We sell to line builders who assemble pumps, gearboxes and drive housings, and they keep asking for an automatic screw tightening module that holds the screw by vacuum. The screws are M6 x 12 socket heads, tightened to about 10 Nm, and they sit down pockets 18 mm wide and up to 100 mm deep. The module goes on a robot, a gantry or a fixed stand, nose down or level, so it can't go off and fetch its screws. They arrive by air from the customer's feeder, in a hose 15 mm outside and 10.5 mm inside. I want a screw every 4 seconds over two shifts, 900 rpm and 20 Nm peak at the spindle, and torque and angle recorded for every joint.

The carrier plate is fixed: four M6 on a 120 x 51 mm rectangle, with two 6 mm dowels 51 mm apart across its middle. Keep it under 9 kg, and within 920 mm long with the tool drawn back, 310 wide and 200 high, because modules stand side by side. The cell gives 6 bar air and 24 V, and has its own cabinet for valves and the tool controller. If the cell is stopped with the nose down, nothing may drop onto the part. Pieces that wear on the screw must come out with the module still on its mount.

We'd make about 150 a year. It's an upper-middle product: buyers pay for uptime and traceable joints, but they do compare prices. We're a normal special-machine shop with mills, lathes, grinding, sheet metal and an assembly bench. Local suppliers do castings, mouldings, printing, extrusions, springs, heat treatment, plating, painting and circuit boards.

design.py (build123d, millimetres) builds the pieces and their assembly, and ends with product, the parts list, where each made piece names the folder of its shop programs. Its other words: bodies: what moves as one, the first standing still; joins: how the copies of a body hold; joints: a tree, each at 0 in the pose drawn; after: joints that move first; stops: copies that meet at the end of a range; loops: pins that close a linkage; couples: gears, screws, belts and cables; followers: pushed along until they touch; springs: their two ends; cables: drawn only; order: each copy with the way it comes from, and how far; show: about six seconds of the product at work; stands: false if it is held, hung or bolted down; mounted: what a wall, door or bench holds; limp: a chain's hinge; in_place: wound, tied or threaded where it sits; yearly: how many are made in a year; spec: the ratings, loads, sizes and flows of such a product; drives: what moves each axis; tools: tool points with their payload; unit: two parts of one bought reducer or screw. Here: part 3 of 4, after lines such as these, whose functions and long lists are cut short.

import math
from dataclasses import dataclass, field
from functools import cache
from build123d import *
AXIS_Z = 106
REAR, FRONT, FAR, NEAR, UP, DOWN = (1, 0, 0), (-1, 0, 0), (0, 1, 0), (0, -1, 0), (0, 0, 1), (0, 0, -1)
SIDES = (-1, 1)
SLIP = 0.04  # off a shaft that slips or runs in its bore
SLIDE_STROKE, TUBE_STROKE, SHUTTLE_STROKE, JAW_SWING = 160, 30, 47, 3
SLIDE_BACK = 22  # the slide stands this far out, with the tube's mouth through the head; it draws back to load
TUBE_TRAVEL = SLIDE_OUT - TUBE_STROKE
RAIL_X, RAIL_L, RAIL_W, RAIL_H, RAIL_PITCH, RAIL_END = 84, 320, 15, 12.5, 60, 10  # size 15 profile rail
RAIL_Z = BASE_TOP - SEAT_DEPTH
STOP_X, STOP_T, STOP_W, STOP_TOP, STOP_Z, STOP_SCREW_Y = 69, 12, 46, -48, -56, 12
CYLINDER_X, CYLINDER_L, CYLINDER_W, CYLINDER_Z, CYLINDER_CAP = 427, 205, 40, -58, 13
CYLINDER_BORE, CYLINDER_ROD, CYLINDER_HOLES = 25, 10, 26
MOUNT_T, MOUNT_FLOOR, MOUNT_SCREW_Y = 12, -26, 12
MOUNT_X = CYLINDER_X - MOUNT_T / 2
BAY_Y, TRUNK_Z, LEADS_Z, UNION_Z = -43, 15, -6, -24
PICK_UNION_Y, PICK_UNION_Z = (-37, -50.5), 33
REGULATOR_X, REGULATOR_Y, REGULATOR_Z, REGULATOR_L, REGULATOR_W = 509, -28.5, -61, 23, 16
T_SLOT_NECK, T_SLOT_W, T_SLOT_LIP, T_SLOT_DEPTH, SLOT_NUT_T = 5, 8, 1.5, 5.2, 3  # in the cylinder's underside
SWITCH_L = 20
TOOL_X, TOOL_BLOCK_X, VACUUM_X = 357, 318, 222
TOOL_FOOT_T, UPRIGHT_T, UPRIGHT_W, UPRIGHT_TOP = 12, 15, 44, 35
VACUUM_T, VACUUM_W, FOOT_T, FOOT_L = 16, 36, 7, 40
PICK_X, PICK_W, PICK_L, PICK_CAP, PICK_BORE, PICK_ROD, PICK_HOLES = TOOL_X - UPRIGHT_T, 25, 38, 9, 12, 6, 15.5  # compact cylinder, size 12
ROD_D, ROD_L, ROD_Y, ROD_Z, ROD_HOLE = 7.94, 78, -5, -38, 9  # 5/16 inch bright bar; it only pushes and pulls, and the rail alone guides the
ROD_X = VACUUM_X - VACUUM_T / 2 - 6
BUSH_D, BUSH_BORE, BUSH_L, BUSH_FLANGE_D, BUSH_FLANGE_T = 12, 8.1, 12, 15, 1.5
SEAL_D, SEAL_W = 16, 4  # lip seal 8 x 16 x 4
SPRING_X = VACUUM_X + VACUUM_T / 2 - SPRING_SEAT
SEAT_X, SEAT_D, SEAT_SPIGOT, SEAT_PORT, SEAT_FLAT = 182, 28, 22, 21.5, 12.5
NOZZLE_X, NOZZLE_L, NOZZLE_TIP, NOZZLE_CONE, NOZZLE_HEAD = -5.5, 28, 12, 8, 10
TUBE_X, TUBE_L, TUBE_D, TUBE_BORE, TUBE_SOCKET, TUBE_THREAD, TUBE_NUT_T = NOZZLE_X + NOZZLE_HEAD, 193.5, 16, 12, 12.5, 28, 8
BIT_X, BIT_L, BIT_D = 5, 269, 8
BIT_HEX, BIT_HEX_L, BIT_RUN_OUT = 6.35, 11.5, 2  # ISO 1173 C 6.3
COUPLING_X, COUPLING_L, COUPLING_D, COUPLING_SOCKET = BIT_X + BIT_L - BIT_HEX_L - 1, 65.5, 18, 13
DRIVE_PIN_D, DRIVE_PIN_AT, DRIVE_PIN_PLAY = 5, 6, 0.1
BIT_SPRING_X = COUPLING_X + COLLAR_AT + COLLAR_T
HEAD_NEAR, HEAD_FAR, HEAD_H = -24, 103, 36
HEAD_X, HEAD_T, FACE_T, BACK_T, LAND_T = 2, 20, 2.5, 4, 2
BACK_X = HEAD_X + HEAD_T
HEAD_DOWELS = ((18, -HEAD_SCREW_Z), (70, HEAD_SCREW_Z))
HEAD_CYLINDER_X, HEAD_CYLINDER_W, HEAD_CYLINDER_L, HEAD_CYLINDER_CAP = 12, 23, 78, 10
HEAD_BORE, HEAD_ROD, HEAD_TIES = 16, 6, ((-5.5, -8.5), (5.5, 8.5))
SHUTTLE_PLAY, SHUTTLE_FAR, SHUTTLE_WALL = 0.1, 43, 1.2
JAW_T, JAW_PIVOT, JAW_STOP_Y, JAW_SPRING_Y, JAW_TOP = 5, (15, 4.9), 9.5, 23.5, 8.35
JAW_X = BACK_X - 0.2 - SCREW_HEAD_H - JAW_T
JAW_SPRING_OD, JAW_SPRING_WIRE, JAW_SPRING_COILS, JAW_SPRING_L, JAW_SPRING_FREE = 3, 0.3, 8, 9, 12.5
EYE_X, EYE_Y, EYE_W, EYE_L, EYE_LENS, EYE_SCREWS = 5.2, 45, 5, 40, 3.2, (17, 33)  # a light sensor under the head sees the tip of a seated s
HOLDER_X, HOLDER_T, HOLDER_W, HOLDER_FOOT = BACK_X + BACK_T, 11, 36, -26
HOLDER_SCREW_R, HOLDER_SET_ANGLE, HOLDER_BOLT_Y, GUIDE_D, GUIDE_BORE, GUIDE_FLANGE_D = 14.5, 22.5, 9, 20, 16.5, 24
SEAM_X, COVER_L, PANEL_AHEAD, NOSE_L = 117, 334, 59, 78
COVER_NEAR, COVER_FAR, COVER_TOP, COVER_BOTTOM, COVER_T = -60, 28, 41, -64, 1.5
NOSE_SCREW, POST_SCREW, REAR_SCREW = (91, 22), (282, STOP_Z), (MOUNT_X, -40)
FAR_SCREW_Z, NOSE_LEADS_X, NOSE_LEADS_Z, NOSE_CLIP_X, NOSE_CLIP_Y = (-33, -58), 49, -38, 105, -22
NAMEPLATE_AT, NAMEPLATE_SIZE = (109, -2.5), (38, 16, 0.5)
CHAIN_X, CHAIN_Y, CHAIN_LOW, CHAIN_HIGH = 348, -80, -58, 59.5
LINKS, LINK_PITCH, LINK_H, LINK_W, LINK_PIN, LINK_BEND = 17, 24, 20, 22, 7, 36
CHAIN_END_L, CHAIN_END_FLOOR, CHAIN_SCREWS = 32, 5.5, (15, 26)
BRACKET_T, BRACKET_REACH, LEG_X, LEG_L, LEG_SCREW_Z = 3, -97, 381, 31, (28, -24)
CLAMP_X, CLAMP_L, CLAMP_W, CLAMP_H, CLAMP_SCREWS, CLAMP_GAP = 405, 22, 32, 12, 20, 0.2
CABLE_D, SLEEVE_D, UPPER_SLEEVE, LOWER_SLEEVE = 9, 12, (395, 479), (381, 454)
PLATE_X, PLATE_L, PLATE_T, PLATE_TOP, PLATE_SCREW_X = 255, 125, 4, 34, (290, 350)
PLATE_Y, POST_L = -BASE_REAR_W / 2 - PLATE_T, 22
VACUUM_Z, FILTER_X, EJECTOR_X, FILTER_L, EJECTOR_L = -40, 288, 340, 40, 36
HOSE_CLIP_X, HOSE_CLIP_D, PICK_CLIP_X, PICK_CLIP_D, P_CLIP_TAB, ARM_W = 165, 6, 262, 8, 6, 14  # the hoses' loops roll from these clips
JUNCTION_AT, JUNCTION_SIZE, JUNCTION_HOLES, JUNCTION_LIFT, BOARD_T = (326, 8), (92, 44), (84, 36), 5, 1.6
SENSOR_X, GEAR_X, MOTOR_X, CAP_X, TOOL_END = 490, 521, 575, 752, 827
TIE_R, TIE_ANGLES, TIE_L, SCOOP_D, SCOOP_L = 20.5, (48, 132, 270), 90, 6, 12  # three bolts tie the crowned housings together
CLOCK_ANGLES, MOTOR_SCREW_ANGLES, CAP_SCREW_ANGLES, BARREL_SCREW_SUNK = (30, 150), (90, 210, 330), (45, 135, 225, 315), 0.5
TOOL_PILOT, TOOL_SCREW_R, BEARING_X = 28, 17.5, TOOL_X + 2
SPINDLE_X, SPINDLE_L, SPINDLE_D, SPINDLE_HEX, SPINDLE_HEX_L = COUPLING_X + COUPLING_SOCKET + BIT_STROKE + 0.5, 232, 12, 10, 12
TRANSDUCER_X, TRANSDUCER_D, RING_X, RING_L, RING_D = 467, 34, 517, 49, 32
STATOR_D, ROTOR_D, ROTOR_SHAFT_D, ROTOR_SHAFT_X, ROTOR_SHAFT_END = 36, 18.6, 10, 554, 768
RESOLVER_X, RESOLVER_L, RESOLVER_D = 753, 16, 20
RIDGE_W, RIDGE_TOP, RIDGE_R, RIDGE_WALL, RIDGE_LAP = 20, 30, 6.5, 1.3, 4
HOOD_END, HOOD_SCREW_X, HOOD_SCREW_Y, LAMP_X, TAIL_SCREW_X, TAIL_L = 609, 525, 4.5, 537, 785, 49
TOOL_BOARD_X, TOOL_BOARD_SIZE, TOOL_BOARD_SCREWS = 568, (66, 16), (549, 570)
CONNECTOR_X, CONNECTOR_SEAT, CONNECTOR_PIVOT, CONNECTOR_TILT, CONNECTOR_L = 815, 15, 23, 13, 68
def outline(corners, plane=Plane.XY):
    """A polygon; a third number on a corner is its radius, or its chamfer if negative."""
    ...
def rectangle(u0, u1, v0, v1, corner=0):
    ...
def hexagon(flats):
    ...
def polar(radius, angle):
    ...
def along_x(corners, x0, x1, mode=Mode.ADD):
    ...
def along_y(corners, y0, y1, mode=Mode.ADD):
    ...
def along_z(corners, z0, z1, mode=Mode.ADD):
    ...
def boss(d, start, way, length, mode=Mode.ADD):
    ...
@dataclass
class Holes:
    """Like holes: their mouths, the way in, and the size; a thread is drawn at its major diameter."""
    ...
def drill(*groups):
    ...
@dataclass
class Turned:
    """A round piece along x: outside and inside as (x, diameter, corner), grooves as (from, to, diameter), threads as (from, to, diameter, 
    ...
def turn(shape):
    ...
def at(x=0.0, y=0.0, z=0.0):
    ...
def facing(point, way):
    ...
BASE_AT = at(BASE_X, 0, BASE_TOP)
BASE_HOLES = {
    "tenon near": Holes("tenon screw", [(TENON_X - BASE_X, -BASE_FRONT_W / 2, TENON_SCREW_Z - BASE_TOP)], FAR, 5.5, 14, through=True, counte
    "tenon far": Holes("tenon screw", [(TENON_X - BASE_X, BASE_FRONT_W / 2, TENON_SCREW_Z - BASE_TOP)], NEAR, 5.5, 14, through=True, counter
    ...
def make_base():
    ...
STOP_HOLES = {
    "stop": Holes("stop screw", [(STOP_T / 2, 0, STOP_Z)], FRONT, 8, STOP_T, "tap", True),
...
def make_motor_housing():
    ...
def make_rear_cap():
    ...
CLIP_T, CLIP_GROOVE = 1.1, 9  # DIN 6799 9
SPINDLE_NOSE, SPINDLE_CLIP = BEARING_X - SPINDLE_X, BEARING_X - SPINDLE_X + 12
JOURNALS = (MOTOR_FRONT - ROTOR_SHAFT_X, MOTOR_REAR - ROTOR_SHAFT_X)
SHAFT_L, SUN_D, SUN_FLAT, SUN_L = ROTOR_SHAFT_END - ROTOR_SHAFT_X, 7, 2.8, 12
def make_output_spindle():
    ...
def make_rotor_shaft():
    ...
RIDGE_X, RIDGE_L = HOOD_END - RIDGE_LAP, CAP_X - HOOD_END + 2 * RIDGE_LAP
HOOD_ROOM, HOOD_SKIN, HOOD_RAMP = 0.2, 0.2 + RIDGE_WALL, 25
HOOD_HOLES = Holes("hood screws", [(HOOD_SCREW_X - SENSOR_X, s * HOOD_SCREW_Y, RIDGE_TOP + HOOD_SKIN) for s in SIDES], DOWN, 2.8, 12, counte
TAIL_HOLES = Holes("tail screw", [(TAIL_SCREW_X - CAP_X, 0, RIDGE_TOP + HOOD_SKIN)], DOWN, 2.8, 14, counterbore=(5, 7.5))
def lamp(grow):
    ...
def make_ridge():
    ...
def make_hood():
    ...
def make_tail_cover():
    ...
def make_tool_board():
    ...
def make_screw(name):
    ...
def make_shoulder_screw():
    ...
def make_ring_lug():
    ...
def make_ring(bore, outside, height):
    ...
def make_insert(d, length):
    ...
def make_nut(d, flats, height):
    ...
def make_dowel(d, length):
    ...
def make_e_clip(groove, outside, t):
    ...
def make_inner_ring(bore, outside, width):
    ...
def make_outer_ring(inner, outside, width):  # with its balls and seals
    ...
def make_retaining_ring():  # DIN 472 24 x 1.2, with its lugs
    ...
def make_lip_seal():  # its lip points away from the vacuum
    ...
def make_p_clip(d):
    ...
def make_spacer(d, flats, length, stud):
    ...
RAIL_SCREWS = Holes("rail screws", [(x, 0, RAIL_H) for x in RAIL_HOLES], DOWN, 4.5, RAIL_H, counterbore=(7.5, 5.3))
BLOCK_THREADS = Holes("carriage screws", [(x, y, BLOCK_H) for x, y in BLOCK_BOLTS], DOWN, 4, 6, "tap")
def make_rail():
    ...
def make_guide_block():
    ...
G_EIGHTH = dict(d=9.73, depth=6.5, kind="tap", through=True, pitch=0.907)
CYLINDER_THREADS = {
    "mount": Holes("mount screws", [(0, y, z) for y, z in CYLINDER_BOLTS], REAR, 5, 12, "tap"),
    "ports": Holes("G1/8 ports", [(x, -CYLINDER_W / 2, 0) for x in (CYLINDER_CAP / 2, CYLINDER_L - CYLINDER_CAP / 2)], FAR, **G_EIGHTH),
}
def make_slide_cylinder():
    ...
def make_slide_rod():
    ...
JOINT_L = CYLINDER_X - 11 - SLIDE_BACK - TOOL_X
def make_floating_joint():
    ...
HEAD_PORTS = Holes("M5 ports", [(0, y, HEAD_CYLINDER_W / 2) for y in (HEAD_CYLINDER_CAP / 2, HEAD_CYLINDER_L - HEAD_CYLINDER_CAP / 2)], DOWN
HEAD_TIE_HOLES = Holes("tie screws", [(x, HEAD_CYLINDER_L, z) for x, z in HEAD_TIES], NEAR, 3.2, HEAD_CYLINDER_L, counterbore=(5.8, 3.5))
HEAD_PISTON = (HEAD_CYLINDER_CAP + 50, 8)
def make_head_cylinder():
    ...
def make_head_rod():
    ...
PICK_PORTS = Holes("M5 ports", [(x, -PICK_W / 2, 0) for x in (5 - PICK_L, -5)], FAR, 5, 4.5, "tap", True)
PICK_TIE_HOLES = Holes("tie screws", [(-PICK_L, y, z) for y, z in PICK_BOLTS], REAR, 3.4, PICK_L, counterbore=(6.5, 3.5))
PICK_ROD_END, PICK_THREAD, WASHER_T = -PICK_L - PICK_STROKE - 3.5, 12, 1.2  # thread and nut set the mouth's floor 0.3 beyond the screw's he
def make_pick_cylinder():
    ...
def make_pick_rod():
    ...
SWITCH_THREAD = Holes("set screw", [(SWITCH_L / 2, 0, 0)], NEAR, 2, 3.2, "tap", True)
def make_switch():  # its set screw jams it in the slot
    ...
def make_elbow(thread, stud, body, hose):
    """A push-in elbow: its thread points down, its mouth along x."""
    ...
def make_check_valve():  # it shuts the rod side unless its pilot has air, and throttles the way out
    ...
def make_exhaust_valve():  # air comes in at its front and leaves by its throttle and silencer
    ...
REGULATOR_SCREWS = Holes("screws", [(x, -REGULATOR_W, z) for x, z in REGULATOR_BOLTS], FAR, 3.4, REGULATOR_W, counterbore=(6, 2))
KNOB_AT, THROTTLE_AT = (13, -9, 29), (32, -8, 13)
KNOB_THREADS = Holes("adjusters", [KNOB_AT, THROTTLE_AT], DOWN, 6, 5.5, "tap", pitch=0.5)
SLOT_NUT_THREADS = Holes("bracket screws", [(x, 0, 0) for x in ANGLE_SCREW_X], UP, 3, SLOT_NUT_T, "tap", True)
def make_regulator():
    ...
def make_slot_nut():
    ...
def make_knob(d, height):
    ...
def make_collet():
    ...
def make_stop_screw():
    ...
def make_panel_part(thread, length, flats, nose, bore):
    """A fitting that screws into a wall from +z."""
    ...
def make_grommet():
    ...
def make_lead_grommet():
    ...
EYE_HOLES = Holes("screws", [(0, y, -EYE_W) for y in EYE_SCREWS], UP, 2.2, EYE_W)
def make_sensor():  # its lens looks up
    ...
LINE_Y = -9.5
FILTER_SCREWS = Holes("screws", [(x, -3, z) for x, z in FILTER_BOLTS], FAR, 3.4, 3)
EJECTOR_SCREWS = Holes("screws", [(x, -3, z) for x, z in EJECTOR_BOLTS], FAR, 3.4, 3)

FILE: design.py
def make_filter():
    with BuildPart() as bowl:
        boss(17, (7, LINE_Y, 0), REAR, FILTER_L - 14)
        boss(11, (0, LINE_Y, 0), REAR, FILTER_L)
        along_y(rectangle(FILTER_L / 2 - 5, FILTER_L / 2 + 5, -17, 17, 2), -3, 0)
        boss(6, (0, LINE_Y, 0), REAR, FILTER_L, Mode.SUBTRACT)
        drill(FILTER_SCREWS)
    return bowl.part


def make_ejector():  # with its silencer below
    with BuildPart() as ejector:
        along_x(rectangle(-16, 0, -6, 5.5, 1), 0, EJECTOR_L)
        along_y(rectangle(1, EJECTOR_L - 1, 0, 13, 2), -3, 0)
        boss(10, (26, LINE_Y, -6), DOWN, 14)
        boss(6, (0, LINE_Y, 0), REAR, EJECTOR_L, Mode.SUBTRACT)
        boss(5, (26, LINE_Y, 0), DOWN, 20, Mode.SUBTRACT)
        boss(5, (9, LINE_Y, 0), DOWN, 6, Mode.SUBTRACT)
        drill(EJECTOR_SCREWS)
    return ejector.part


def make_vacuum_switch():
    with BuildPart() as switch:
        boss(5, (0, 0, 0), DOWN, 3)
        boss(11, (0, 0, 0), UP, 14)
    return switch.part


def chain_cheeks(pin, hole, length):
    """Side plates from the origin along x, with a pin on the inner plates at the far end, a hole in the outer ones at the near end, or both."""
    r, outer, split = LINK_H / 2, LINK_W / 2, LINK_W / 2 - 1.7
    for s in SIDES:
        layers = {"outer": sorted((s * (split + 0.1), s * outer)), "inner": sorted((s * (split - 1.7), s * (split - 0.1))), "both": sorted((s * (split - 1.7), s * outer))}
        with BuildSketch(Plane.XZ.offset(-layers["both"][0])) as middle:
            add(outline(rectangle(4.3 if hole else 0, length - (4.3 if pin else 0), -r, r)))
            with Locations(*[(x, 0) for x, there in ((0, hole), (length, pin)) if there]):
                Circle(r + 0.25, mode=Mode.SUBTRACT)
        extrude(middle.sketch, 3.4, dir=FAR)
        for x, layer, there in ((0, "outer", hole), (length, "inner", pin)):
            if there:
                y0, y1 = layers[layer]
                boss(LINK_H, (x, y0, 0), FAR, y1 - y0)
                along_y(rectangle(*sorted((x, length / 2)), -r, r), y0, y1)
        if pin:
            boss(LINK_PIN, (length, s * (split - 1), 0), (0, s, 0), 2.5)
        if hole:
            boss(LINK_PIN + 0.2, (0, s * split, 0), (0, s, 0), 2, Mode.SUBTRACT)


def make_chain_link():
    r, inner, middle = LINK_H / 2, LINK_W / 2 - 3.4, LINK_PITCH / 2
    with BuildPart() as link:
        chain_cheeks(True, True, LINK_PITCH)
        along_z(rectangle(middle - 5, middle + 5, -inner, inner), -r, 1.6 - r)
        for s in SIDES:
            along_z([(middle - 3, s * inner), (middle + 3, s * inner), (middle + 3, s * 1 + 2), (middle - 3, s * 1 - 2)], r - 1.4, r)
    return link.part


FIXED_END_THREADS = Holes("bracket screws", [(CHAIN_END_L - x, 0, -LINK_H / 2) for x in CHAIN_SCREWS], UP, 4, CHAIN_END_FLOOR, "tap", True)
MOVING_END_THREADS = Holes("bracket screws", [(x, 0, -LINK_H / 2) for x in CHAIN_SCREWS], UP, 4, CHAIN_END_FLOOR, "tap", True)


def make_chain_end(moving):
    r, inner = LINK_H / 2, LINK_W / 2 - 3.4
    with BuildPart() as end:
        chain_cheeks(not moving, moving, CHAIN_END_L)
        along_z(rectangle(*((10.5, CHAIN_END_L) if moving else (0, CHAIN_END_L - 10.5)), -inner, inner), -r, CHAIN_END_FLOOR - r)
        along_y(rectangle(*((18, CHAIN_END_L) if moving else (0, CHAIN_END_L - 18)), 0, r), -LINK_W, LINK_W, Mode.SUBTRACT)
        drill(MOVING_END_THREADS if moving else FIXED_END_THREADS)
    return end.part


def make_sleeve(ends):
    length = ends[1] - ends[0]
    with BuildPart() as sleeve:
        turn(Turned([(0, SLEEVE_D, 0.8), (length, SLEEVE_D, 1.2)], [(0, CABLE_D), (length, CABLE_D)]))
    return sleeve.part


TRANSDUCER_L = RING_X - TRANSDUCER_X
TRANSDUCER_THREADS = [Holes("housing screw", [(5, s * (TRANSDUCER_D - SLIP) / 2, 0)], (0, -s, 0), 4, 7, "tap") for s in SIDES]


def make_transducer():  # its dogs hold the gear's ring
    with BuildPart() as tube:
        turn(Turned([(0, TRANSDUCER_D - SLIP, -0.5), (10, TRANSDUCER_D - SLIP), (10, 17), (TRANSDUCER_L - 6, 17), (TRANSDUCER_L - 6, 29.5), (TRANSDUCER_L, 29.5)], [(0, 13), (TRANSDUCER_L, 13)]))
        for s in SIDES:
            along_x(rectangle(*sorted((s * 12, s * 14.4)), -2.98, 2.98), TRANSDUCER_L, TRANSDUCER_L + 3.5)
        drill(*TRANSDUCER_THREADS)
    return tube.part


def make_gear_ring():
    with BuildPart() as ring:
        turn(Turned([(0, RING_D - SLIP, -0.4), (RING_L, RING_D - SLIP, -0.4)], [(0, 23), (RING_L, 23)]))
        along_x(rectangle(-RING_D, RING_D, -3, 3), 0, 4, Mode.SUBTRACT)
    return ring.part


def make_gear_carrier():
    with BuildPart() as carrier:
        boss(22.9, (1, 0, 0), REAR, ROTOR_SHAFT_X - RING_X - 4)
        along_x(hexagon(SPINDLE_HEX), 0, SPINDLE_X + SPINDLE_L - RING_X + 0.5, Mode.SUBTRACT)
        boss(SPINDLE_D + 0.5, (0, 0, 0), REAR, SPINDLE_X + SPINDLE_L - SPINDLE_HEX_L - RING_X, Mode.SUBTRACT)
    return carrier.part


def make_gear_sun():
    with BuildPart() as sun:
        boss(18, (-2.5, 0, 0), REAR, SUN_L + 2.5)
        with BuildSketch(Plane.YZ.offset(-0.5)):
            Circle(SUN_D / 2)
            add(outline(rectangle(-SUN_D, SUN_D, SUN_FLAT, SUN_D)), mode=Mode.SUBTRACT)
        extrude(amount=SUN_L + 0.5, mode=Mode.SUBTRACT)
    return sun.part


def make_stator():
    with BuildPart() as stator:
        turn(Turned([(0, STATOR_D - 4, 2), (WINDING_L, STATOR_D - 4), (WINDING_L, STATOR_D - 0.1), (STATOR_L - WINDING_L, STATOR_D - 0.1), (STATOR_L - WINDING_L, STATOR_D - 4), (STATOR_L, STATOR_D - 4, 2)],
                    [(0, ROTOR_D + 1), (STATOR_L, ROTOR_D + 1)]))
    return stator.part


COLLAR_H, ELBOW_D = 11, 23
PLUG_WAY = (-math.cos(math.radians(CONNECTOR_TILT)), 0, math.sin(math.radians(CONNECTOR_TILT)))
PLUG_AT = Vector(0, 0, CONNECTOR_PIVOT)


def make_connector_collar():
    with BuildPart() as collar:
        revolve(outline([(6, -6), (8, -6), (8, 0), (11, 0, -1), (11, COLLAR_H), (6, COLLAR_H)], Plane.XZ), Axis.Z)
    return collar.part


def make_connector_elbow():
    way = Vector(PLUG_WAY)
    with BuildPart() as elbow:
        revolve(outline([(0, COLLAR_H), (ELBOW_D / 2, COLLAR_H), (ELBOW_D / 2, CONNECTOR_PIVOT + 11, 5), (0, CONNECTOR_PIVOT + 11)], Plane.XZ), Axis.Z)
        for d, start, end in ((20.5, 0, 26), (22.6, 10, 12.5), (22.6, 13.3, 24), (26, 25, CONNECTOR_L)):
            boss(d, PLUG_AT + way * start, way, end - start)
        latch = Plane(PLUG_AT + way * 17.5, x_dir=FAR, z_dir=way.cross(Vector(NEAR))).offset(10.3)
        extrude(outline(rectangle(-6, 6, -1.5, 1.5), latch), 2, mode=Mode.SUBTRACT)
        boss(23.5, PLUG_AT + way * CONNECTOR_L, -way, 22, Mode.SUBTRACT)
        boss(12, (0, 0, COLLAR_H), UP, CONNECTOR_PIVOT - COLLAR_H + 4, Mode.SUBTRACT)  # lead ways
        boss(11, PLUG_AT, way, 40, Mode.SUBTRACT)
        with BuildSketch(Plane.XY.offset(CONNECTOR_PIVOT + 10)):
            Circle(4.5)
            add(outline(hexagon(4)), mode=Mode.SUBTRACT)
        extrude(amount=2, mode=Mode.SUBTRACT)
    return elbow.part


def make_lamp_window():
    with BuildPart() as window:
        along_z(lamp(0), -2.5, 0)
        along_z(lamp(1), 0, 0.5)
    return window.part


# ---------------------------------------------------------------- the chain's lie
def chain_pivots(travel):
    """The pivots (x, z) from the fixed end to the moving one: two straight runs and a half circle."""
    r = (CHAIN_HIGH - CHAIN_LOW) / 2

    def halve(low, high, too_far):
        for _ in range(45):
            low, high = (low, (low + high) / 2) if too_far((low + high) / 2) else ((low + high) / 2, high)
        return low

    def lay(run):
        def point(s):
            angle = min(max((s - run) / r, 0), math.pi)
            return CHAIN_X - min(s, run) - r * math.sin(angle) + max(s - run - math.pi * r, 0), CHAIN_LOW + r - r * math.cos(angle)

        spots = [0]
        for _ in range(LINKS):
            spots.append(halve(spots[-1], spots[-1] + 2 * LINK_PITCH, lambda s: math.dist(point(s), point(spots[-1])) > LINK_PITCH))
        return [point(s) for s in spots]

    return lay(halve(0, LINKS * LINK_PITCH, lambda run: lay(run)[-1][0] < CHAIN_X - travel))


def chain_bends(travel):
    pivots = [(CHAIN_X + LINK_PITCH, CHAIN_LOW)] + chain_pivots(travel)
    headings = [math.degrees(math.atan2(a[1] - b[1], b[0] - a[0])) for a, b in zip(pivots, pivots[1:])]
    return [(b - a + 180) % 360 - 180 for a, b in zip(headings, headings[1:])]


PIVOTS, BENDS = chain_pivots(0), chain_bends(0)
LINK_AT = [at(a[0], CHAIN_Y, a[1]) * Rot(0, math.degrees(math.atan2(a[1] - b[1], b[0] - a[0])), 0) for a, b in zip(PIVOTS, PIVOTS[1:])]

# ---------------------------------------------------------------- places
RAIL_AT, STOP_AT, MOUNT_AT, TOOL_AT, VACUUM_AT = at(RAIL_X, 0, RAIL_Z), at(STOP_X), at(MOUNT_X), at(TOOL_X), at(VACUUM_X)
BLOCK_AT = [at(x, 0, RAIL_Z) for x in (VACUUM_X, TOOL_BLOCK_X)]
CYLINDER_AT, REGULATOR_AT, ANGLE_AT = at(CYLINDER_X, 0, CYLINDER_Z), at(REGULATOR_X, REGULATOR_Y, REGULATOR_Z), at(REGULATOR_X)
EXHAUST_X, EXHAUST_Y, PICK_AT, EYE_AT = CYLINDER_X + CYLINDER_L - CYLINDER_CAP / 2, -CYLINDER_W / 2 - 9, at(PICK_X, ROD_Y, ROD_Z), at(EYE_X, EYE_Y, -HEAD_H / 2)
PICK_ELBOW_AT = [PICK_AT * Pos(port) * Rot(90, 0, angle) for port, angle in zip(PICK_PORTS.at, (180, 145))]
HOLDER_AT, BACK_AT, HOUSING_AT, FACE_AT = at(HOLDER_X), at(BACK_X), at(HEAD_X), at(HEAD_X - FACE_T)

SHUTTLE_AT, INLET_AT, HEAD_CYLINDER_AT = at(0, SHUTTLE_STROKE), at(HOLDER_X, SHUTTLE_STROKE), at(HEAD_CYLINDER_X, HEAD_FAR)
COVER_AT, CHAIN_AT, PLATE_AT, COUPLING_AT = at(SEAM_X), at(CHAIN_X), at(PLATE_X, PLATE_Y), at(COUPLING_X)
FILTER_AT, EJECTOR_AT = at(FILTER_X, PLATE_Y, VACUUM_Z), at(EJECTOR_X, PLATE_Y, VACUUM_Z)
JUNCTION_Y, TOOL_BOARD_Z = PLATE_Y - JUNCTION_LIFT, TOOL_R + 0.5
JUNCTION_PLACE, TOOL_BOARD_AT = at(JUNCTION_AT[0], JUNCTION_Y, JUNCTION_AT[1]) * Rot(90, 0, 0), at(TOOL_BOARD_X, 0, TOOL_BOARD_Z)
CLAMP_Z = (UPPER_Z + CLAMP_H, LOWER_Z - CLAMP_H)
CLAMP_BOLT_Y = [CHAIN_Y + s * CLAMP_SCREWS / 2 for s in SIDES]
STOP_FACE = VACUUM_X - VACUUM_T / 2 - TUBE_TRAVEL
SLIDE_SWITCH_X = (CYLINDER_X + CYLINDER_CAP + 4, CYLINDER_X + CYLINDER_CAP + SLIDE_STROKE)
HEAD_SWITCH_Y = (HEAD_FAR + HEAD_CYLINDER_CAP + 2, HEAD_FAR + HEAD_PISTON[0] - 6)
SWITCH_AT = [at(x, CYLINDER_W / 2, CYLINDER_Z) for x in SLIDE_SWITCH_X] + [at(HEAD_CYLINDER_X + HEAD_CYLINDER_W / 2, y + SWITCH_L) * Rot(0, 0, -90) for y in HEAD_SWITCH_Y]
PICK_SWITCH_X = PICK_X - PICK_CAP - 5 - SWITCH_L / 2
SWITCH_AT += [at(PICK_SWITCH_X, ROD_Y, ROD_Z + PICK_W / 2) * Rot(90, 0, 0)]
NEAR_SEATS, FAR_SEATS = NEAR_HOLES.seats(COVER_AT), FAR_HOLES.seats(COVER_AT)

SCREWS = {
    "Rail screw": ("ISO4762 M4x16", RAIL_SCREWS.seats(RAIL_AT)),
    "Stop block screw": ("ISO4762 M5x25", BASE_HOLES["stop"].seats(BASE_AT)),
    "Mount screw": ("ISO4762 M5x16", BASE_HOLES["mount"].seats(BASE_AT)),
    "Cylinder screw": ("ISO4762 M5x16", MOUNT_HOLES["cylinder"].seats(MOUNT_AT)),
    "Regulator screw": ("ISO4762 M3x20", REGULATOR_SCREWS.seats(REGULATOR_AT)),
    "Slot nut screw": ("ISO4762 M3x6", ANGLE_HOLES["foot"].seats(ANGLE_AT)),
    "Pick screw": ("ISO4762 M3x45", PICK_TIE_HOLES.seats(PICK_AT)),
    "Switch screw": ("ISO4026 M2x3", [seat for place in SWITCH_AT for seat in SWITCH_THREAD.seats(place, 0.2)]),
    "Vacuum block screw": ("ISO4762 M4x12", BLOCK_THREADS.seats(BLOCK_AT[0], -FOOT_T)),
    "Tool block screw": ("ISO4762 M4x16", BLOCK_THREADS.seats(BLOCK_AT[1], -TOOL_FOOT_T)),
    "Tool screw": ("ISO4762 M4x25", FRONT_HOLES["screws"].seats(TOOL_AT, -UPRIGHT_T)),
    "Transducer screw": ("ISO10642 M4x10", [p for s in SIDES for p in FRONT_HOLES[f"transducer {s}"].seats(TOOL_AT)]),
    "Tie bolt": (f"ISO4762 M3x{TIE_L}", GEAR_HOLES["rear ties"].seats(at(GEAR_X))),
    "Barrel screw": ("ISO10642 M3x8", [p for holes in MOTOR_SCREW_HOLES + CAP_SCREW_HOLES for p in holes.seats(at(MOTOR_X), BARREL_SCREW_SUNK)]),
    "Tool board screw": ("ISO7380 M2.5x6", [at(x, 0, TOOL_BOARD_Z + BOARD_T) for x in TOOL_BOARD_SCREWS]),
    "Hood screw": ("ISO4762 M2.5x12", HOOD_HOLES.seats(at(SENSOR_X))),
    "Tail screw": ("ISO4762 M2.5x8", TAIL_HOLES.seats(at(CAP_X))),
    "Earth screw": ("ISO4762 M3x5", CAP_HOLES["earth"].seats(at(CAP_X), -LUG_T)),
    "Seat set screw": ("ISO4026 M5x6", VACUUM_HOLES["lock"].seats(VACUUM_AT, (VACUUM_W - SEAT_SPIGOT + SLIP) / 2 - 6)),
    "Bit set screw": ("ISO4026 M4x5", COUPLING_HOLES["bit"].seats(COUPLING_AT, (COUPLING_D - BIT_HEX) / 2 + SLIP - 5)),
    "Guide set screw": ("ISO4026 M4x8", HOLDER_HOLES["lock"].seats(HOLDER_AT, (HOLDER_W - GUIDE_D + SLIP) / 2 - 8)),
    "Tenon screw": ("ISO4762 M5x16", BASE_HOLES["tenon near"].seats(BASE_AT) + BASE_HOLES["tenon far"].seats(BASE_AT)),
    "Holder screw": ("ISO4762 M4x30", BRACKET_HOLES["holder"].seats(HOLDER_AT)),
    "Back plate screw": ("ISO10642 M3x12", BACK_HOLES["holder"].seats(BACK_AT, 0.14)),
    "Face screw": ("ISO10642 M2.5x25", FACE_HOLES["screws"].seats(FACE_AT)[:len(HEAD_BOLTS)]),
    "Face end screw": ("ISO10642 M2.5x8", FACE_HOLES["screws"].seats(FACE_AT)[len(HEAD_BOLTS):]),
    "Back end screw": ("ISO4762 M2.5x10", HOUSING_HOLES["back"].seats(HOUSING_AT, -BACK_T)),
    "Inlet screw": ("ISO4762 M3x12", INLET_HOLES["screws"].seats(INLET_AT)),
    "Sensor screw": ("ISO4762 M2x8", EYE_HOLES.seats(EYE_AT)),
    "Tie screw": ("ISO4762 M3x80", HEAD_TIE_HOLES.seats(HEAD_CYLINDER_AT)),
    "Plate screw": ("ISO7380 M4x10", PLATE_HOLES["base"].seats(PLATE_AT)),
    "Unit screw": ("ISO4762 M3x6", FILTER_SCREWS.seats(FILTER_AT) + EJECTOR_SCREWS.seats(EJECTOR_AT) + PLATE_HOLES["clips"].seats(PLATE_AT, -2)),
    "Junction screw": ("ISO7380 M3x5", [JUNCTION_PLACE * Pos(x, y, BOARD_T) for x, y in JUNCTION_BOLTS]),
    "Long nose screw": ("ISO7380 M4x45", NEAR_SEATS[:1]),
    "Short nose screw": ("ISO7380 M4x12", FAR_SEATS[:1]),
    "Near cover screw": ("ISO7380 M4x8", NEAR_SEATS[1:]),
    "Far cover screw": ("ISO7380 M4x8", FAR_SEATS[1:]),
    "Leg screw": ("ISO7380 M4x10", UPPER_HOLES["leg"].seats(CHAIN_AT)),
    "Foot screw": ("ISO7380 M4x10", LOWER_HOLES["foot"].seats(CHAIN_AT)),
    "Upper chain screw": ("ISO7380 M4x8", UPPER_HOLES["shelf"].seats(CHAIN_AT)[:2]),
    "Lower chain screw": ("ISO10642 M4x8", LOWER_HOLES["shelf"].seats(CHAIN_AT)[:2]),
    "Upper clamp screw": ("ISO4762 M4x25", [at(CLAMP_X, y, CLAMP_Z[0] + CLAMP_H - CLAMP_POCKET) for y in CLAMP_BOLT_Y]),
    "Lower clamp screw": ("ISO10642 M4x25", LOWER_HOLES["shelf"].seats(CHAIN_AT)[2:]),
}


def screws(name):
    size, places = SCREWS[name]
    return [place * make_screw(size) for place in places]


def copies(piece, places):
    return [place * piece for place in places]


if __name__ == "__main__":
    sideways = Rot(0, 90, 0)
    assembly = Compound(children=[
        BASE_AT * make_base(),  # Base-1
        RAIL_AT * make_rail(),  # Rail-1
        *copies(make_guide_block(), BLOCK_AT),  # Guide block
        STOP_AT * make_stop_block(),  # Stop block-1
        at(STOP_FACE, 0, STOP_Z) * sideways * make_stop_screw(),  # Stop screw-1
        *copies(make_nut(8, 13, 4), [at(STOP_X + STOP_T / 2 + 1.6, 0, STOP_Z) * sideways, at(TOOL_X + JOINT_L, 0, CYLINDER_Z) * sideways]),  # Locknut
        at(STOP_X + STOP_T / 2, 0, STOP_Z) * sideways * make_ring(8.4, 16, 1.6),  # Stop washer-1
        MOUNT_AT * make_cylinder_mount(),  # Cylinder mount-1
        at(MOUNT_X, 0, -AXIS_Z) * make_dowel(5, 20),  # Mount dowel-1
        CYLINDER_AT * make_slide_cylinder(),  # Slide cylinder-1
        CYLINDER_AT * Pos(-SLIDE_BACK) * make_slide_rod(),  # Slide rod-1
        at(TOOL_X, 0, CYLINDER_Z) * make_floating_joint(),  # Floating joint-1
        REGULATOR_AT * make_regulator(),  # Regulator-1
        REGULATOR_AT * Pos(KNOB_AT) * make_knob(12.4, 10),  # Regulator knob-1
        REGULATOR_AT * Pos(THROTTLE_AT) * make_knob(11, 12),  # Throttle knob-1
        *copies(make_collet(), [REGULATOR_AT * Pos(x, -REGULATOR_W / 2) * Rot(0, 0, angle) for x, angle in ((0, 0), (REGULATOR_L, 180))]),  # Regulator collet
        ANGLE_AT * make_regulator_bracket(),  # Regulator bracket-1
        *copies(make_nut(3, 5.5, 2.4), ANGLE_HOLES["regulator"].seats(ANGLE_AT)),  # Regulator nut
        at(REGULATOR_X, 0, CYLINDER_FLOOR + T_SLOT_LIP) * make_slot_nut(),  # Slot nut-1
        at(EXHAUST_X, EXHAUST_Y, CYLINDER_Z) * make_exhaust_valve(),  # Exhaust valve-1
        at(CYLINDER_X + CYLINDER_CAP / 2, -CYLINDER_W / 2, CYLINDER_Z) * Rot(90, 0, 0) * make_check_valve(),  # Check valve-1
        *copies(make_switch(), SWITCH_AT),  # Cylinder switch
        at(CYLINDER_X, BAY_Y, TRUNK_Z) * sideways * make_panel_part(16, 10, 19, 12, 8),  # Trunk connector-1
        at(CYLINDER_X, BAY_Y, UNION_Z) * sideways * make_panel_part(12, 15, 14, 8, 6),  # Air union-1
        *copies(make_panel_part(8, 15, 10, 6, 4), [at(CYLINDER_X, y, PICK_UNION_Z) * sideways for y in PICK_UNION_Y]),  # Pick union
        at(CYLINDER_X - MOUNT_T, BAY_Y, LEADS_Z) * sideways * make_grommet(),  # Grommet-1
        TOOL_AT * make_tool_carriage(),  # Tool carriage-1
        VACUUM_AT * make_vacuum_carriage(),  # Vacuum carriage-1
        PICK_AT * make_pick_cylinder(),  # Pick cylinder-1
        PICK_AT * make_pick_rod(),  # Pick rod-1
        *copies(make_elbow(5, 3.5, 9, 4), PICK_ELBOW_AT),  # Pick elbow
        at(ROD_X + ROD_L + WASHER_T, ROD_Y, ROD_Z) * sideways * make_nut(5, 8, 2.5),  # Pick nut-1
        at(ROD_X + ROD_L, ROD_Y, ROD_Z) * sideways * make_ring(5.3, 15, WASHER_T),  # Pick washer-1
        at(ROD_X, ROD_Y, ROD_Z) * make_push_rod(),  # Push rod-1
        at(VACUUM_X - VACUUM_T / 2 - 0.7, ROD_Y, ROD_Z) * sideways * make_e_clip(6, 12, 0.7),  # Rod clip-1
        at(SPRING_X, ROD_Y, ROD_Z) * sideways * make_tube_spring(),  # Tube spring-1
        at(SEAT_X) * make_vacuum_seat(),  # Vacuum seat-1
        at(SEAT_X + SEAL_FLOOR - BUSH_L) * make_flanged_bush(),  # Flanged bush-1
        at(SEAT_X + SEAT_L - SEAL_W) * make_lip_seal(),  # Bit seal-1
        at(SEAT_X + SEAT_PORT, -SEAT_FLAT) * Rot(90, 0, 180) * make_elbow(5, 4, 11, 6),  # Vacuum elbow-1
        at(TUBE_X) * make_vacuum_tube(),  # Vacuum tube-1
        at(NOZZLE_X) * make_nozzle(),  # Nozzle-1
        at(SEAT_X - TUBE_NUT_T) * make_tube_nut(),  # Tube nut-1
        at(BIT_X) * make_bit(),  # Bit-1
        COUPLING_AT * make_bit_coupling(),  # Bit coupling-1
        at(SPINDLE_X + DRIVE_PIN_AT, 0, -COUPLING_D / 2) * make_dowel(DRIVE_PIN_D, COUPLING_D),  # Drive pin-1
        at(BIT_SPRING_X) * sideways * make_bit_spring(),  # Bit spring-1
        at(SPRING_SEAT_X) * make_spring_seat(),  # Spring seat-1
        TOOL_AT * make_front_housing(),  # Front housing-1
        at(SENSOR_X) * make_sensor_housing(),  # Sensor housing-1
        at(GAUGE_LEAD_X, 0, TOOL_R) * make_lead_grommet(),  # Lead grommet-1
        at(GEAR_X) * make_gear_housing(),  # Gear housing-1
        at(MOTOR_X) * make_motor_housing(),  # Motor housing-1
        at(CAP_X) * make_rear_cap(),  # Rear cap-1
        *copies(make_dowel(4, 12), [at(TOOL_X - 6, 0, TOOL_SCREW_R) * sideways, at(HOLDER_X + HOLDER_T / 2, 0, HOLDER_FOOT - 6)]),  # Dowel
        *copies(make_dowel(3, 8), [at(x - 4, *polar(TIE_R, angle)) * sideways for x, angle in zip((SENSOR_X, GEAR_X), CLOCK_ANGLES)]),  # Housing dowel
        at(SPINDLE_X) * make_output_spindle(),  # Output spindle-1
        *copies(make_inner_ring(SPINDLE_D, 15.8, 6), [at(BEARING_X + 6 * k) * sideways for k in range(2)]),  # Spindle bearing inner
        *copies(make_outer_ring(15.8, 24, 6), [at(BEARING_X + 6 * k) * sideways for k in range(2)]),  # Spindle bearing outer
        at(SPINDLE_X + SPINDLE_CLIP) * sideways * make_e_clip(CLIP_GROOVE, 18.5, CLIP_T),  # Spindle clip-1
        at(BEARING_X - 1.2) * sideways * make_retaining_ring(),  # Retaining ring-1
        at(TRANSDUCER_X) * make_transducer(),  # Torque transducer-1
        at(RING_X) * make_gear_ring(),  # Gear ring-1
        at(RING_X) * make_gear_carrier(),  # Gear carrier-1
        at(ROTOR_SHAFT_X) * make_gear_sun(),  # Gear sun-1
        at(ROTOR_SHAFT_X) * make_rotor_shaft(),  # Rotor shaft-1
        *copies(make_inner_ring(8, 12.5, 7), [at(x) * sideways for x in (MOTOR_FRONT - 7, MOTOR_REAR)]),  # Motor bearing inner
        *copies(make_outer_ring(12.5, 22, 7), [at(x) * sideways for x in (MOTOR_FRONT - 7, MOTOR_REAR)]),  # Motor bearing outer
        at(MOTOR_REAR + 7) * sideways * make_ring(18, 21.7, 1),  # Preload washer-1
        at(CAP_X + WIRE_WELL, 0, EARTH_Z) * make_ring_lug(),  # Earth lug-1
        at(STATOR_X) * make_stator(),  # Motor stator-1
        at(STATOR_X + WINDING_L) * sideways * make_ring(ROTOR_SHAFT_D + 0.05, ROTOR_D, STATOR_L - 2 * WINDING_L),  # Motor rotor-1
        at(RESOLVER_X) * sideways * make_ring(11.6, RESOLVER_D - 0.06, RESOLVER_L),  # Resolver stator-1
        at(ROTOR_SHAFT_X + JOURNALS[1] + 12) * sideways * make_ring(6, 11, 13),  # Resolver rotor-1
        TOOL_BOARD_AT * make_tool_board(),  # Tool board-1
        *copies(make_ring(2.7, 6, 0.5), [at(x, 0, TOOL_R) for x in TOOL_BOARD_SCREWS]),  # Board washer
        at(RIDGE_X) * make_ridge(),  # Ridge-1
        at(SENSOR_X) * make_hood(),  # Hood-1
        at(LAMP_X, 0, RIDGE_TOP + HOOD_SKIN) * make_lamp_window(),  # Lamp window-1
        at(CAP_X) * make_tail_cover(),  # Tail cover-1
        at(CONNECTOR_X, 0, CONNECTOR_SEAT) * make_connector_collar(),  # Connector collar-1
        at(CONNECTOR_X, 0, CONNECTOR_SEAT) * make_connector_elbow(),  # Connector elbow-1
        HOLDER_AT * make_head_bracket(),  # Head bracket-1
        HOLDER_AT * make_head_holder(),  # Head holder-1
        at(HOLDER_X + HOLDER_T - GUIDE_L) * make_guide_bush(),  # Guide bush-1
        BACK_AT * make_back_plate(),  # Back plate-1
        HOUSING_AT * make_head_housing(),  # Head housing-1
        FACE_AT * make_face_plate(),  # Face plate-1
        *copies(make_dowel(3, 8), [at(BACK_X - 4, y, z) * sideways for y, z in HEAD_DOWELS]),  # Head dowel
        SHUTTLE_AT * make_shuttle(),  # Shuttle-1
        SHUTTLE_AT * Pos(JAW_X + JAW_T / 2) * make_jaw(),  # Jaw-1
        SHUTTLE_AT * Pos(JAW_X + JAW_T / 2) * make_lower_jaw(),  # Lower jaw-1
        *copies(make_shoulder_screw(), [SHUTTLE_AT * Pos(p) for p in SHUTTLE_HOLES["pins"].at]),  # Jaw pin
        SHUTTLE_AT * Pos(JAW_X + JAW_T / 2, JAW_SPRING_Y, -JAW_SPRING_L / 2) * make_jaw_spring(),  # Jaw spring-1
        HEAD_CYLINDER_AT * make_head_cylinder(),  # Head cylinder-1
        HEAD_CYLINDER_AT * make_head_rod(),  # Head rod-1
        SHUTTLE_AT * Pos(HEAD_CYLINDER_X, SHUTTLE_FAR) * Rot(-90, 0, 0) * make_nut(5, 8, 2.5),  # Rod nut-1
        *copies(make_elbow(5, 3.5, 9, 4), [HEAD_CYLINDER_AT * Pos(p) for p in HEAD_PORTS.at]),  # Head elbow
        INLET_AT * make_feed_inlet(),  # Feed inlet-1
        EYE_AT * make_sensor(),  # Screw sensor-1
        PLATE_AT * make_service_plate(),  # Service plate-1
        at(POST_SCREW[0], PLATE_Y, POST_SCREW[1]) * Rot(90, 0, 0) * make_ring(4.3, 9, 0.5),  # Post washer-1
        at(POST_SCREW[0], INSIDE_NEAR + POST_L, POST_SCREW[1]) * Rot(90, 0, 0) * make_spacer(4, 7, POST_L, 6),  # Cover post-1
        *copies(make_spacer(3, 5.5, JUNCTION_LIFT, 4), [JUNCTION_PLACE * Pos(x, y, -JUNCTION_LIFT) for x, y in JUNCTION_BOLTS]),  # Board spacer
        JUNCTION_PLACE * make_junction_board(),  # Junction board-1
        FILTER_AT * make_filter(),  # Vacuum filter-1
        EJECTOR_AT * make_ejector(),  # Ejector-1
        EJECTOR_AT * Pos(9, LINE_Y, -6) * Rot(180, 0, 0) * make_vacuum_switch(),  # Vacuum switch-1
        at(HOSE_CLIP_X, PLATE_Y, VACUUM_Z) * make_p_clip(HOSE_CLIP_D),  # Hose clip-1
        at(PICK_CLIP_X, PLATE_Y, PICK_UNION_Z) * make_p_clip(PICK_CLIP_D),  # Pick hose clip-1
        COVER_AT * make_nose(),  # Nose-1
        *copies(make_insert(4, 8), [facing((NOSE_SCREW[0], y, NOSE_SCREW[1]), way) for y, way in ((INSIDE_NEAR, NEAR), (INSIDE_FAR, FAR))]),  # Nose insert
        COVER_AT * make_near_cover(),  # Near cover-1
        COVER_AT * make_far_cover(),  # Far cover-1
        at(NAMEPLATE_AT[0], COVER_NEAR, NAMEPLATE_AT[1]) * Rot(90, 0, 0) * make_nameplate(),  # Nameplate-1
        CHAIN_AT * make_upper_chain_bracket(),  # Upper chain bracket-1
        CHAIN_AT * make_lower_chain_bracket(),  # Lower chain bracket-1
        at(CHAIN_X + CHAIN_END_L, CHAIN_Y, CHAIN_LOW) * Rot(0, 180, 0) * make_chain_end(False),  # Fixed chain end-1
        at(CHAIN_X, CHAIN_Y, CHAIN_HIGH) * make_chain_end(True),  # Moving chain end-1
        *copies(make_chain_link(), LINK_AT),  # Chain link
        *copies(make_clamp_half(), [at(CLAMP_X, CHAIN_Y, z) * Rot(0, flip, swing) for z, swing in zip(CLAMP_Z, (180, 0)) for flip in (0, 180)]),  # Clamp half
        *copies(make_nut(4, 7, 3.2), [at(CLAMP_X, y, z - 3.2) for z in (UPPER_Z - BRACKET_T, CLAMP_Z[1] - CLAMP_H + CLAMP_POCKET) for y in CLAMP_BOLT_Y]),  # Clamp nut
        at(UPPER_SLEEVE[0], CHAIN_Y, CLAMP_Z[0]) * make_sleeve(UPPER_SLEEVE),  # Upper sleeve-1
        at(LOWER_SLEEVE[0], CHAIN_Y, CLAMP_Z[1]) * make_sleeve(LOWER_SLEEVE),  # Lower sleeve-1

        *screws("Rail screw"),  # Rail screw
        *screws("Stop block screw"),  # Stop block screw
        *screws("Mount screw"),  # Mount screw
        *screws("Cylinder screw"),  # Cylinder screw
        *screws("Regulator screw"),  # Regulator screw
        *screws("Slot nut screw"),  # Slot nut screw
        *screws("Pick screw"),  # Pick screw
        *screws("Switch screw"),  # Switch screw
        *screws("Vacuum block screw"),  # Vacuum block screw
        *screws("Tool block screw"),  # Tool block screw
        *screws("Tool screw"),  # Tool screw
        *screws("Transducer screw"),  # Transducer screw
        *screws("Tie bolt"),  # Tie bolt
        *screws("Barrel screw"),  # Barrel screw
        *screws("Tool board screw"),  # Tool board screw
        *screws("Hood screw"),  # Hood screw
        *screws("Tail screw"),  # Tail screw
        *screws("Earth screw"),  # Earth screw
        *screws("Seat set screw"),  # Seat set screw
        *screws("Bit set screw"),  # Bit set screw
        *screws("Guide set screw"),  # Guide set screw
        *screws("Tenon screw"),  # Tenon screw
        *screws("Holder screw"),  # Holder screw
        *screws("Back plate screw"),  # Back plate screw
        *screws("Face screw"),  # Face screw
        *screws("Face end screw"),  # Face end screw
        *screws("Back end screw"),  # Back end screw
        *screws("Inlet screw"),  # Inlet screw
        *screws("Sensor screw"),  # Sensor screw
        *screws("Tie screw"),  # Tie screw
        *screws("Plate screw"),  # Plate screw
        *screws("Unit screw"),  # Unit screw
        *screws("Junction screw"),  # Junction screw
        *screws("Long nose screw"),  # Long nose screw
        *screws("Short nose screw"),  # Short nose screw
        *screws("Near cover screw"),  # Near cover screw
        *screws("Far cover screw"),  # Far cover screw
        *screws("Leg screw"),  # Leg screw
        *screws("Foot screw"),  # Foot screw
        *screws("Upper chain screw"),  # Upper chain screw
        *screws("Lower chain screw"),  # Lower chain screw
        *screws("Upper clamp screw"),  # Upper clamp screw
        *screws("Lower clamp screw"),  # Lower clamp screw
    ])


# ---------------------------------------------------------------- the product
def made(name, material, finish, threads=()):
    return {name: {"folder": name.lower().replace(" ", "_"), "material": material, "finish": finish} | ({"threads": threads} if threads else {})}


def bought(name, what, finish, material="steel", grams=None, threads=(), **more):
    return {name: {"bought": what, "finish": finish, "material": material} | ({"grams": grams} if grams else {}) | ({"threads": list(threads)} if threads else {}) | more}


def thread(male, d, pitch, start, way, length):
    return {"male": male, "d": d, "pitch": pitch, "from": list(start), "to": list(Vector(start) + Vector(way) * length)}


def tapped(*groups):
    return [thread(False, h.d, h.pitch, p, h.way, h.depth) for h in groups for p in h.at]


def stud(d, pitch, length):
    return [thread(True, d, pitch, (0, 0, 0), DOWN, length)]


def named(*pieces):
    """Copies by name: a screw's name gives all its copies, (name, n) the first n, any other name the one copy."""
    counted = [p if isinstance(p, tuple) else (p, len(SCREWS[p][1]) if p in SCREWS else 1) for p in pieces]
    return [copy for name, n in counted for copy in ([name] if name[-1].isdigit() else [f"{name}-{k + 1}" for k in range(n)])]


def put(way, travel, *pieces):
    return {"put": named(*pieces), "from": way, "travel": travel}


def group(name, first, *steps):
    return {"group": name, "steps": [{"put": named(*first)}, *steps]}


def fit(name, way, travel):
    return {"put": ["@" + name], "from": way, "travel": travel}


def spot(x, y, z):
    return [x, y, z + AXIS_Z]


def lead(d, finish, body, *points):
    """A cable or hose through (x, y, z, direction) points; a body's name among them holds for those that follow."""
    through = []
    for point in points:
        if isinstance(point, str):
            body = point
        else:
            through.append([body, spot(*point[:3]), list(point[3])])
    return {"d": d, "finish": finish, "through": through}


def stroke(travel, seconds, **others):
    pivots = {f"pivot {k + 1}": round(bend - BENDS[k], 2) for k, bend in enumerate(chain_bends(travel)) if k not in (7, 11)}
    return {"move": {"slide": travel, **pivots, **others}, "seconds": seconds, "steady": True}


ALUMINIUM, SHEET, STAINLESS, BRONZE, ALLOY = "aluminium 6061-T6", "aluminium 5052-H32", "stainless steel 304", "phosphor bronze", "alloy steel 42CrMo4"
PHOSPHATE = "#6a5f56 steel"
COVER_GREY, TOOL_BLACK, CHAIN_GREY, GREEN, BLUE = "#48494b paint", "#343335 paint", "#4d4f50 plastic", "#22dd22 plastic", "#1f7fc4 plastic"
SLIDE_CYLINDER = "double-acting profile cylinder 25 x 160, magnetic piston, adjustable air cushions 0.8 J"
HEAD_CYLINDER, PICK_CYLINDER = "double-acting compact cylinder 16 x 50, magnetic piston", "double-acting compact cylinder 12 x 10, magnetic piston, male rod end"
REGULATOR, CONNECTOR, CHAIN = "in-line pressure regulator with throttle and return flow for 6 mm hose, 1 to 8 bar", "swivel tool connector, 4 power and 12 signal pins", "energy chain 22 x 20, pitch 24, end pieces with M4 brass bushes"
MOTOR, GEARBOX, RESOLVER = "frameless brushless motor 36 x 141, 0.51 Nm, 1.25 Nm peak, 18000 rpm", "planetary gearbox 32 mm, two stages, 20:1, 25 Nm", "frameless resolver size 08"
MOTOR_TORQUE, GEAR_EFFICIENCY, AIR_BAR = (0.51, 1.25), 0.9, 6
SLIDE_FORCE, SHUTTLE_FORCE, PICK_FORCE = (round(AIR_BAR / 10 * math.pi * bore ** 2 / 4) for bore in (CYLINDER_BORE, HEAD_BORE, PICK_BORE))
LINK_BODIES = [f"link {k + 1}" for k in range(LINKS)]
JAWS = (("upper jaw", "Jaw-1", 1), ("lower jaw", "Lower jaw-1", -1))
PLUG_MOUTH = Vector(CONNECTOR_X, 0, CONNECTOR_SEAT) + PLUG_AT + Vector(PLUG_WAY) * CONNECTOR_L
PLUG_IN = tuple(-Vector(PLUG_WAY))
PLUG_PINS = PLUG_MOUTH + Vector(PLUG_IN) * 22
HOSE_Y, RIDGE_WAY, WELL_X = PLATE_Y + LINE_Y, TOOL_R + 3.5, CAP_X + WIRE_WELL
SOCKET_PITCH, SOCKET_ROW, TRUNK_SOCKET = 10.5, -13, (20.5, 14)
SOCKET_X = [JUNCTION_AT[0] + (k - 3) * SOCKET_PITCH for k in range(7)]
SOCKET_Y, SOCKET_Z = JUNCTION_Y - BOARD_T - 6, JUNCTION_AT[1] + SOCKET_ROW
TOOL_SOCKET_Z, TRUNK_SOCKET_AT = TOOL_BOARD_Z + BOARD_T + 1.5, (JUNCTION_AT[0] + TRUNK_SOCKET[0], SOCKET_Y, JUNCTION_AT[1] + TRUNK_SOCKET[1])
HOSE_CLIP_Y, PICK_CLIP_Y, PICK_HOSE_Y = PLATE_Y - HOSE_CLIP_D / 2 - 1, PLATE_Y - PICK_CLIP_D / 2 - 1, ROD_Y - PICK_W / 2 - 6.7
HOSE_LOOP_X = HOSE_CLIP_X - 54  # the vacuum hose's slack lets its loop roll through the tube's whole travel
LOOP_X = (PICK_CLIP_X - 8, PICK_CLIP_X - 48)  # where the pick cylinder's hoses leave their straight runs, below and above


def head_lead(k, *start):
    """From a sensor of the head, through the nose and along the bay, to socket k of the junction board."""
    z = NOSE_LEADS_Z + 2.7 * (k - 1)
    return lead(2.5, "black rubber", "frame", *start, (NOSE_LEADS_X, 36, z, NEAR), (NOSE_LEADS_X, 20, z, NEAR), (NOSE_LEADS_X, -43, z, NEAR), (61, BAY_LEADS_Y, z, REAR), (NOSE_CLIP_X + 5, BAY_LEADS_Y, z, REAR),
                (SOCKET_X[k] - 16, -55, z + 8, REAR), (SOCKET_X[k], -56.5, SOCKET_Z - 10, UP), (SOCKET_X[k], SOCKET_Y, SOCKET_Z, FAR))


def pick_hose(k):
    """From an elbow of the pick cylinder, round the loop and through the clip, to its union."""
    x, z = PICK_PORTS.at[k][0] + PICK_X, ROD_Z + 7 * k
    (dx, dz), y = polar(1, 180 - 35 * k), PICK_CLIP_Y + 2 - 4 * k
    return lead(4, BLUE, "carriage", (x + 14 * dx, PICK_HOSE_Y, ROD_Z + 14 * dz, (dx, 0, dz)), *[(x - 28, PICK_HOSE_Y, z + 3, FRONT)] * k, (LOOP_X[0], PICK_HOSE_Y - 2 * k, z, FRONT),
                "frame", (LOOP_X[1], y, PICK_UNION_Z, REAR), (PICK_CLIP_X + 20, y, PICK_UNION_Z, REAR), (CYLINDER_X - 25, PICK_UNION_Y[k], PICK_UNION_Z, REAR), (CYLINDER_X - 15, PICK_UNION_Y[k], PICK_UNION_Z, REAR))


def slide_lead(k, x):
    """From a switch of the slide cylinder, over the barrel and through the grommet, to socket k."""
    s, way = (1.4, FRONT) if k == 6 else (-1.4, REAR)
    return lead(2.5, "black rubber", "frame", (x, 18.2, CYLINDER_Z, way), (x + 10 * way[0], 22, CYLINDER_Z, way), (484 + 2 * s, 23, -42, UP), (478 + 2 * s, 10, -33, NEAR), (462 + 2 * s, -34, -28, (-0.4, -0.5, 0.7)),
                (438, BAY_Y, LEADS_Z + s, FRONT), (408, BAY_Y, LEADS_Z + s, FRONT), (SOCKET_X[k] + 14, -55, SOCKET_Z + 2 * s, FRONT), (SOCKET_X[k], SOCKET_Y, SOCKET_Z, FAR))


product = {
    "name": "Vacuum screw tightening module",
    "yearly": 150,
    "pieces": {
        **made("Base", ALUMINIUM, "aluminium"), **made("Stop block", ALUMINIUM, "aluminium", tapped(STOP_HOLES["stop"])), **made("Cylinder mount", ALUMINIUM, "aluminium"),
        **made("Tool carriage", ALUMINIUM, "aluminium"), **made("Vacuum carriage", ALUMINIUM, "aluminium"), **made("Flanged bush", BRONZE, "bronze"),
        **made("Push rod", "stainless steel 303", "stainless steel", ROD.threads), **made("Tube spring", "spring steel", "steel"), **made("Vacuum seat", ALUMINIUM, "aluminium", SEAT.threads),
        **made("Vacuum tube", STAINLESS, "chrome", TUBE.threads), **made("Nozzle", "stainless steel 420", "stainless steel"), **made("Tube nut", "brass C360", "brass", TUBE_NUT.threads),
        **made("Bit", "tool steel O1", "blackened steel"),  # O1 stands for the bit steel S2
        **made("Bit coupling", ALLOY, "blackened steel"), **made("Bit spring", "spring steel", "steel"), **made("Spring seat", "stainless steel 303", "stainless steel"),
        **made("Front housing", ALUMINIUM, TOOL_BLACK), **made("Sensor housing", ALUMINIUM, TOOL_BLACK), **made("Gear housing", ALUMINIUM, TOOL_BLACK),
        **made("Motor housing", ALUMINIUM, TOOL_BLACK), **made("Rear cap", ALUMINIUM, TOOL_BLACK), **made("Output spindle", ALLOY, "steel"), **made("Rotor shaft", ALLOY, "steel"),
        **made("Tool board", "FR4", "green plastic"), **made("Ridge", "aluminium 6063-T6", "aluminium"), **made("Hood", "PA12", "#343335 plastic"), **made("Tail cover", "PA12", "#343335 plastic"),
        **made("Head bracket", ALUMINIUM, "aluminium"), **made("Head holder", ALUMINIUM, "aluminium"), **made("Guide bush", BRONZE, "bronze"), **made("Back plate", STAINLESS, "stainless steel"),
        **made("Head housing", ALUMINIUM, "nickel"), **made("Face plate", "steel C45", PHOSPHATE), **made("Shuttle", "case-hardening steel 16MnCr5", PHOSPHATE), **made("Jaw", "tool steel O1", "steel"),
        **made("Lower jaw", "tool steel O1", "steel"), **made("Jaw spring", "spring steel", "steel"), **made("Feed inlet", "stainless steel 303", "stainless steel", INLET.threads),
        **made("Service plate", SHEET, "aluminium"), **made("Junction board", "FR4", "green plastic"), **made("Nose", "PA12", "#48494b plastic"), **made("Near cover", SHEET, COVER_GREY),
        **made("Far cover", SHEET, COVER_GREY), **made("Nameplate", SHEET, "#26272a paint"), **made("Upper chain bracket", "structural steel S355", "nickel"),
        **made("Lower chain bracket", "structural steel S355", "nickel"), **made("Clamp half", "PA12", CHAIN_GREY), **made("Regulator bracket", STAINLESS, "stainless steel"),
        **bought("Rail", "profile rail size 15 x 320", "steel", grams=400),
        **bought("Guide block", "ball guide block size 15 with wipers", "steel", grams=150, threads=tapped(BLOCK_THREADS)),
        **bought("Stop screw", "hexagon stop screw M8 x 40 with buffer", "blackened steel", grams=16, threads=[thread(True, 8, 1.25, (0, 0, -8), DOWN, 40)]),
        **bought("Slide cylinder", SLIDE_CYLINDER, "aluminium", "aluminium", 540, tapped(*CYLINDER_THREADS.values())),
        **bought("Slide rod", SLIDE_CYLINDER, "chrome", grams=140, threads=[thread(True, 8, 1.25, (-7, 0, 0), FRONT, 16)]),
        **bought("Floating joint", "floating joint M8", "zinc steel", grams=45, threads=[thread(True, 8, 1.25, (0, 0, 0), FRONT, 9), thread(False, 8, 1.25, (JOINT_L, 0, 0), FRONT, 14)]),
        **bought("Regulator", REGULATOR, "aluminium", "aluminium", 30, tapped(KNOB_THREADS)), **bought("Regulator knob", REGULATOR, BLUE, "acetal (POM)", 2, stud(6, 0.5, 4)),
        **bought("Throttle knob", REGULATOR, "#505050 plastic", "acetal (POM)", 2, stud(6, 0.5, 4)), **bought("Regulator collet", REGULATOR, BLUE, "acetal (POM)", 1),
        **bought("Slot nut", "T-slot nut 8 x 3 x 23 with two M3", "zinc steel", threads=tapped(SLOT_NUT_THREADS)),
        **bought("Exhaust valve", "quick exhaust valve G1/8 with throttle and silencer, for 6 mm hose", "nickel", "aluminium", 20, [thread(True, G_EIGHTH["d"], G_EIGHTH["pitch"], (0, 9, 0), FAR, 5)]),
        **bought("Check valve", "pilot-operated check valve G1/8 with meter-out throttle and manual release, for 6 mm hose", "nickel", "brass", 26, stud(G_EIGHTH["d"], G_EIGHTH["pitch"], 5)),
        **bought("Pick cylinder", PICK_CYLINDER, "aluminium", "aluminium", 42, tapped(PICK_PORTS)),
        **bought("Pick rod", PICK_CYLINDER, "chrome", grams=10, threads=[thread(True, 5, 0.8, (PICK_ROD_END, 0, 0), FRONT, PICK_THREAD)]),
        **bought("Pick washer", "large washer ISO 7093 M5", "zinc steel"),
        **bought("Pick union", "bulkhead push-in union M8 x 0.75 for 4 mm hose", "nickel", "brass", 5, stud(8, 0.75, 15)),
        **bought("Hose clip", "P-clip 6 mm for M3", "black plastic", "PA6"), **bought("Pick hose clip", "P-clip 8 mm for M3", "black plastic", "PA6"),
        **bought("Bit seal", "rotary lip seal 8 x 16 x 4, NBR", "black rubber", "rubber NBR"), **bought("Drive pin", "hardened dowel pin ISO 8734 5 x 18", "steel"),
        **bought("Vacuum elbow", "push-in elbow M5 for 6 mm hose", "nickel", "brass", 7, stud(5, 0.8, 4)),
        **{name: piece for elbow in ("Head elbow", "Pick elbow") for name, piece in bought(elbow, "push-in elbow M5 for 4 mm hose", "#3c3c3c plastic", "brass", 4, stud(5, 0.8, 3.5)).items()},
        **bought("Cylinder switch", "magnetic cylinder switch 24 V PNP for T-slot", "black plastic", "PA6", 2, tapped(SWITCH_THREAD)),
        **bought("Trunk connector", "panel connector M12, 12 pins, 24 V 1.5 A", "nickel", "brass", 20, stud(16, 1.5, 10)),
        **bought("Air union", "bulkhead push-in union M12 x 1 for 6 mm hose", "nickel", "brass", 14, stud(12, 1, 15)),
        **bought("Grommet", "grommet for a 12 mm hole", "black rubber", "rubber"), **bought("Lead grommet", "push-in grommet for a 7 mm hole", "black rubber", "rubber"),
        **bought("Retaining ring", "retaining ring DIN 472 24 x 1.2", "blackened steel", "spring steel", flexible=True),
        **bought("Preload washer", "wave washer 21.7 x 18 for bearing 608, 30 N at 1 mm", "steel", "spring steel", 0.3),
        **bought("Earth lug", "crimp ring terminal M3, 0.75 mm2", "zinc steel", "copper"),
        **bought("Torque transducer", "strain gauge reaction torque transducer 25 Nm, 350 ohm", "steel", grams=85, threads=tapped(*TRANSDUCER_THREADS)),
        **bought("Gear ring", GEARBOX, "steel", grams=120), **bought("Gear carrier", GEARBOX, "steel", grams=70), **bought("Gear sun", GEARBOX, "steel", grams=18),
        **bought("Motor stator", MOTOR, "copper", grams=540), **bought("Motor rotor", MOTOR, "steel", grams=170),
        **bought("Resolver stator", RESOLVER, "copper", grams=18), **bought("Resolver rotor", RESOLVER, "steel", grams=6),
        **bought("Lamp window", "flanged light pipe 8 x 5", "clear", "PC"),
        **bought("Connector collar", CONNECTOR, "#d9a916 plastic", "aluminium", 12, stud(16, 1, 6)), **bought("Connector elbow", CONNECTOR, TOOL_BLACK, "aluminium", 70),
        **bought("Head cylinder", HEAD_CYLINDER, "aluminium", "aluminium", 70, tapped(HEAD_PORTS)),
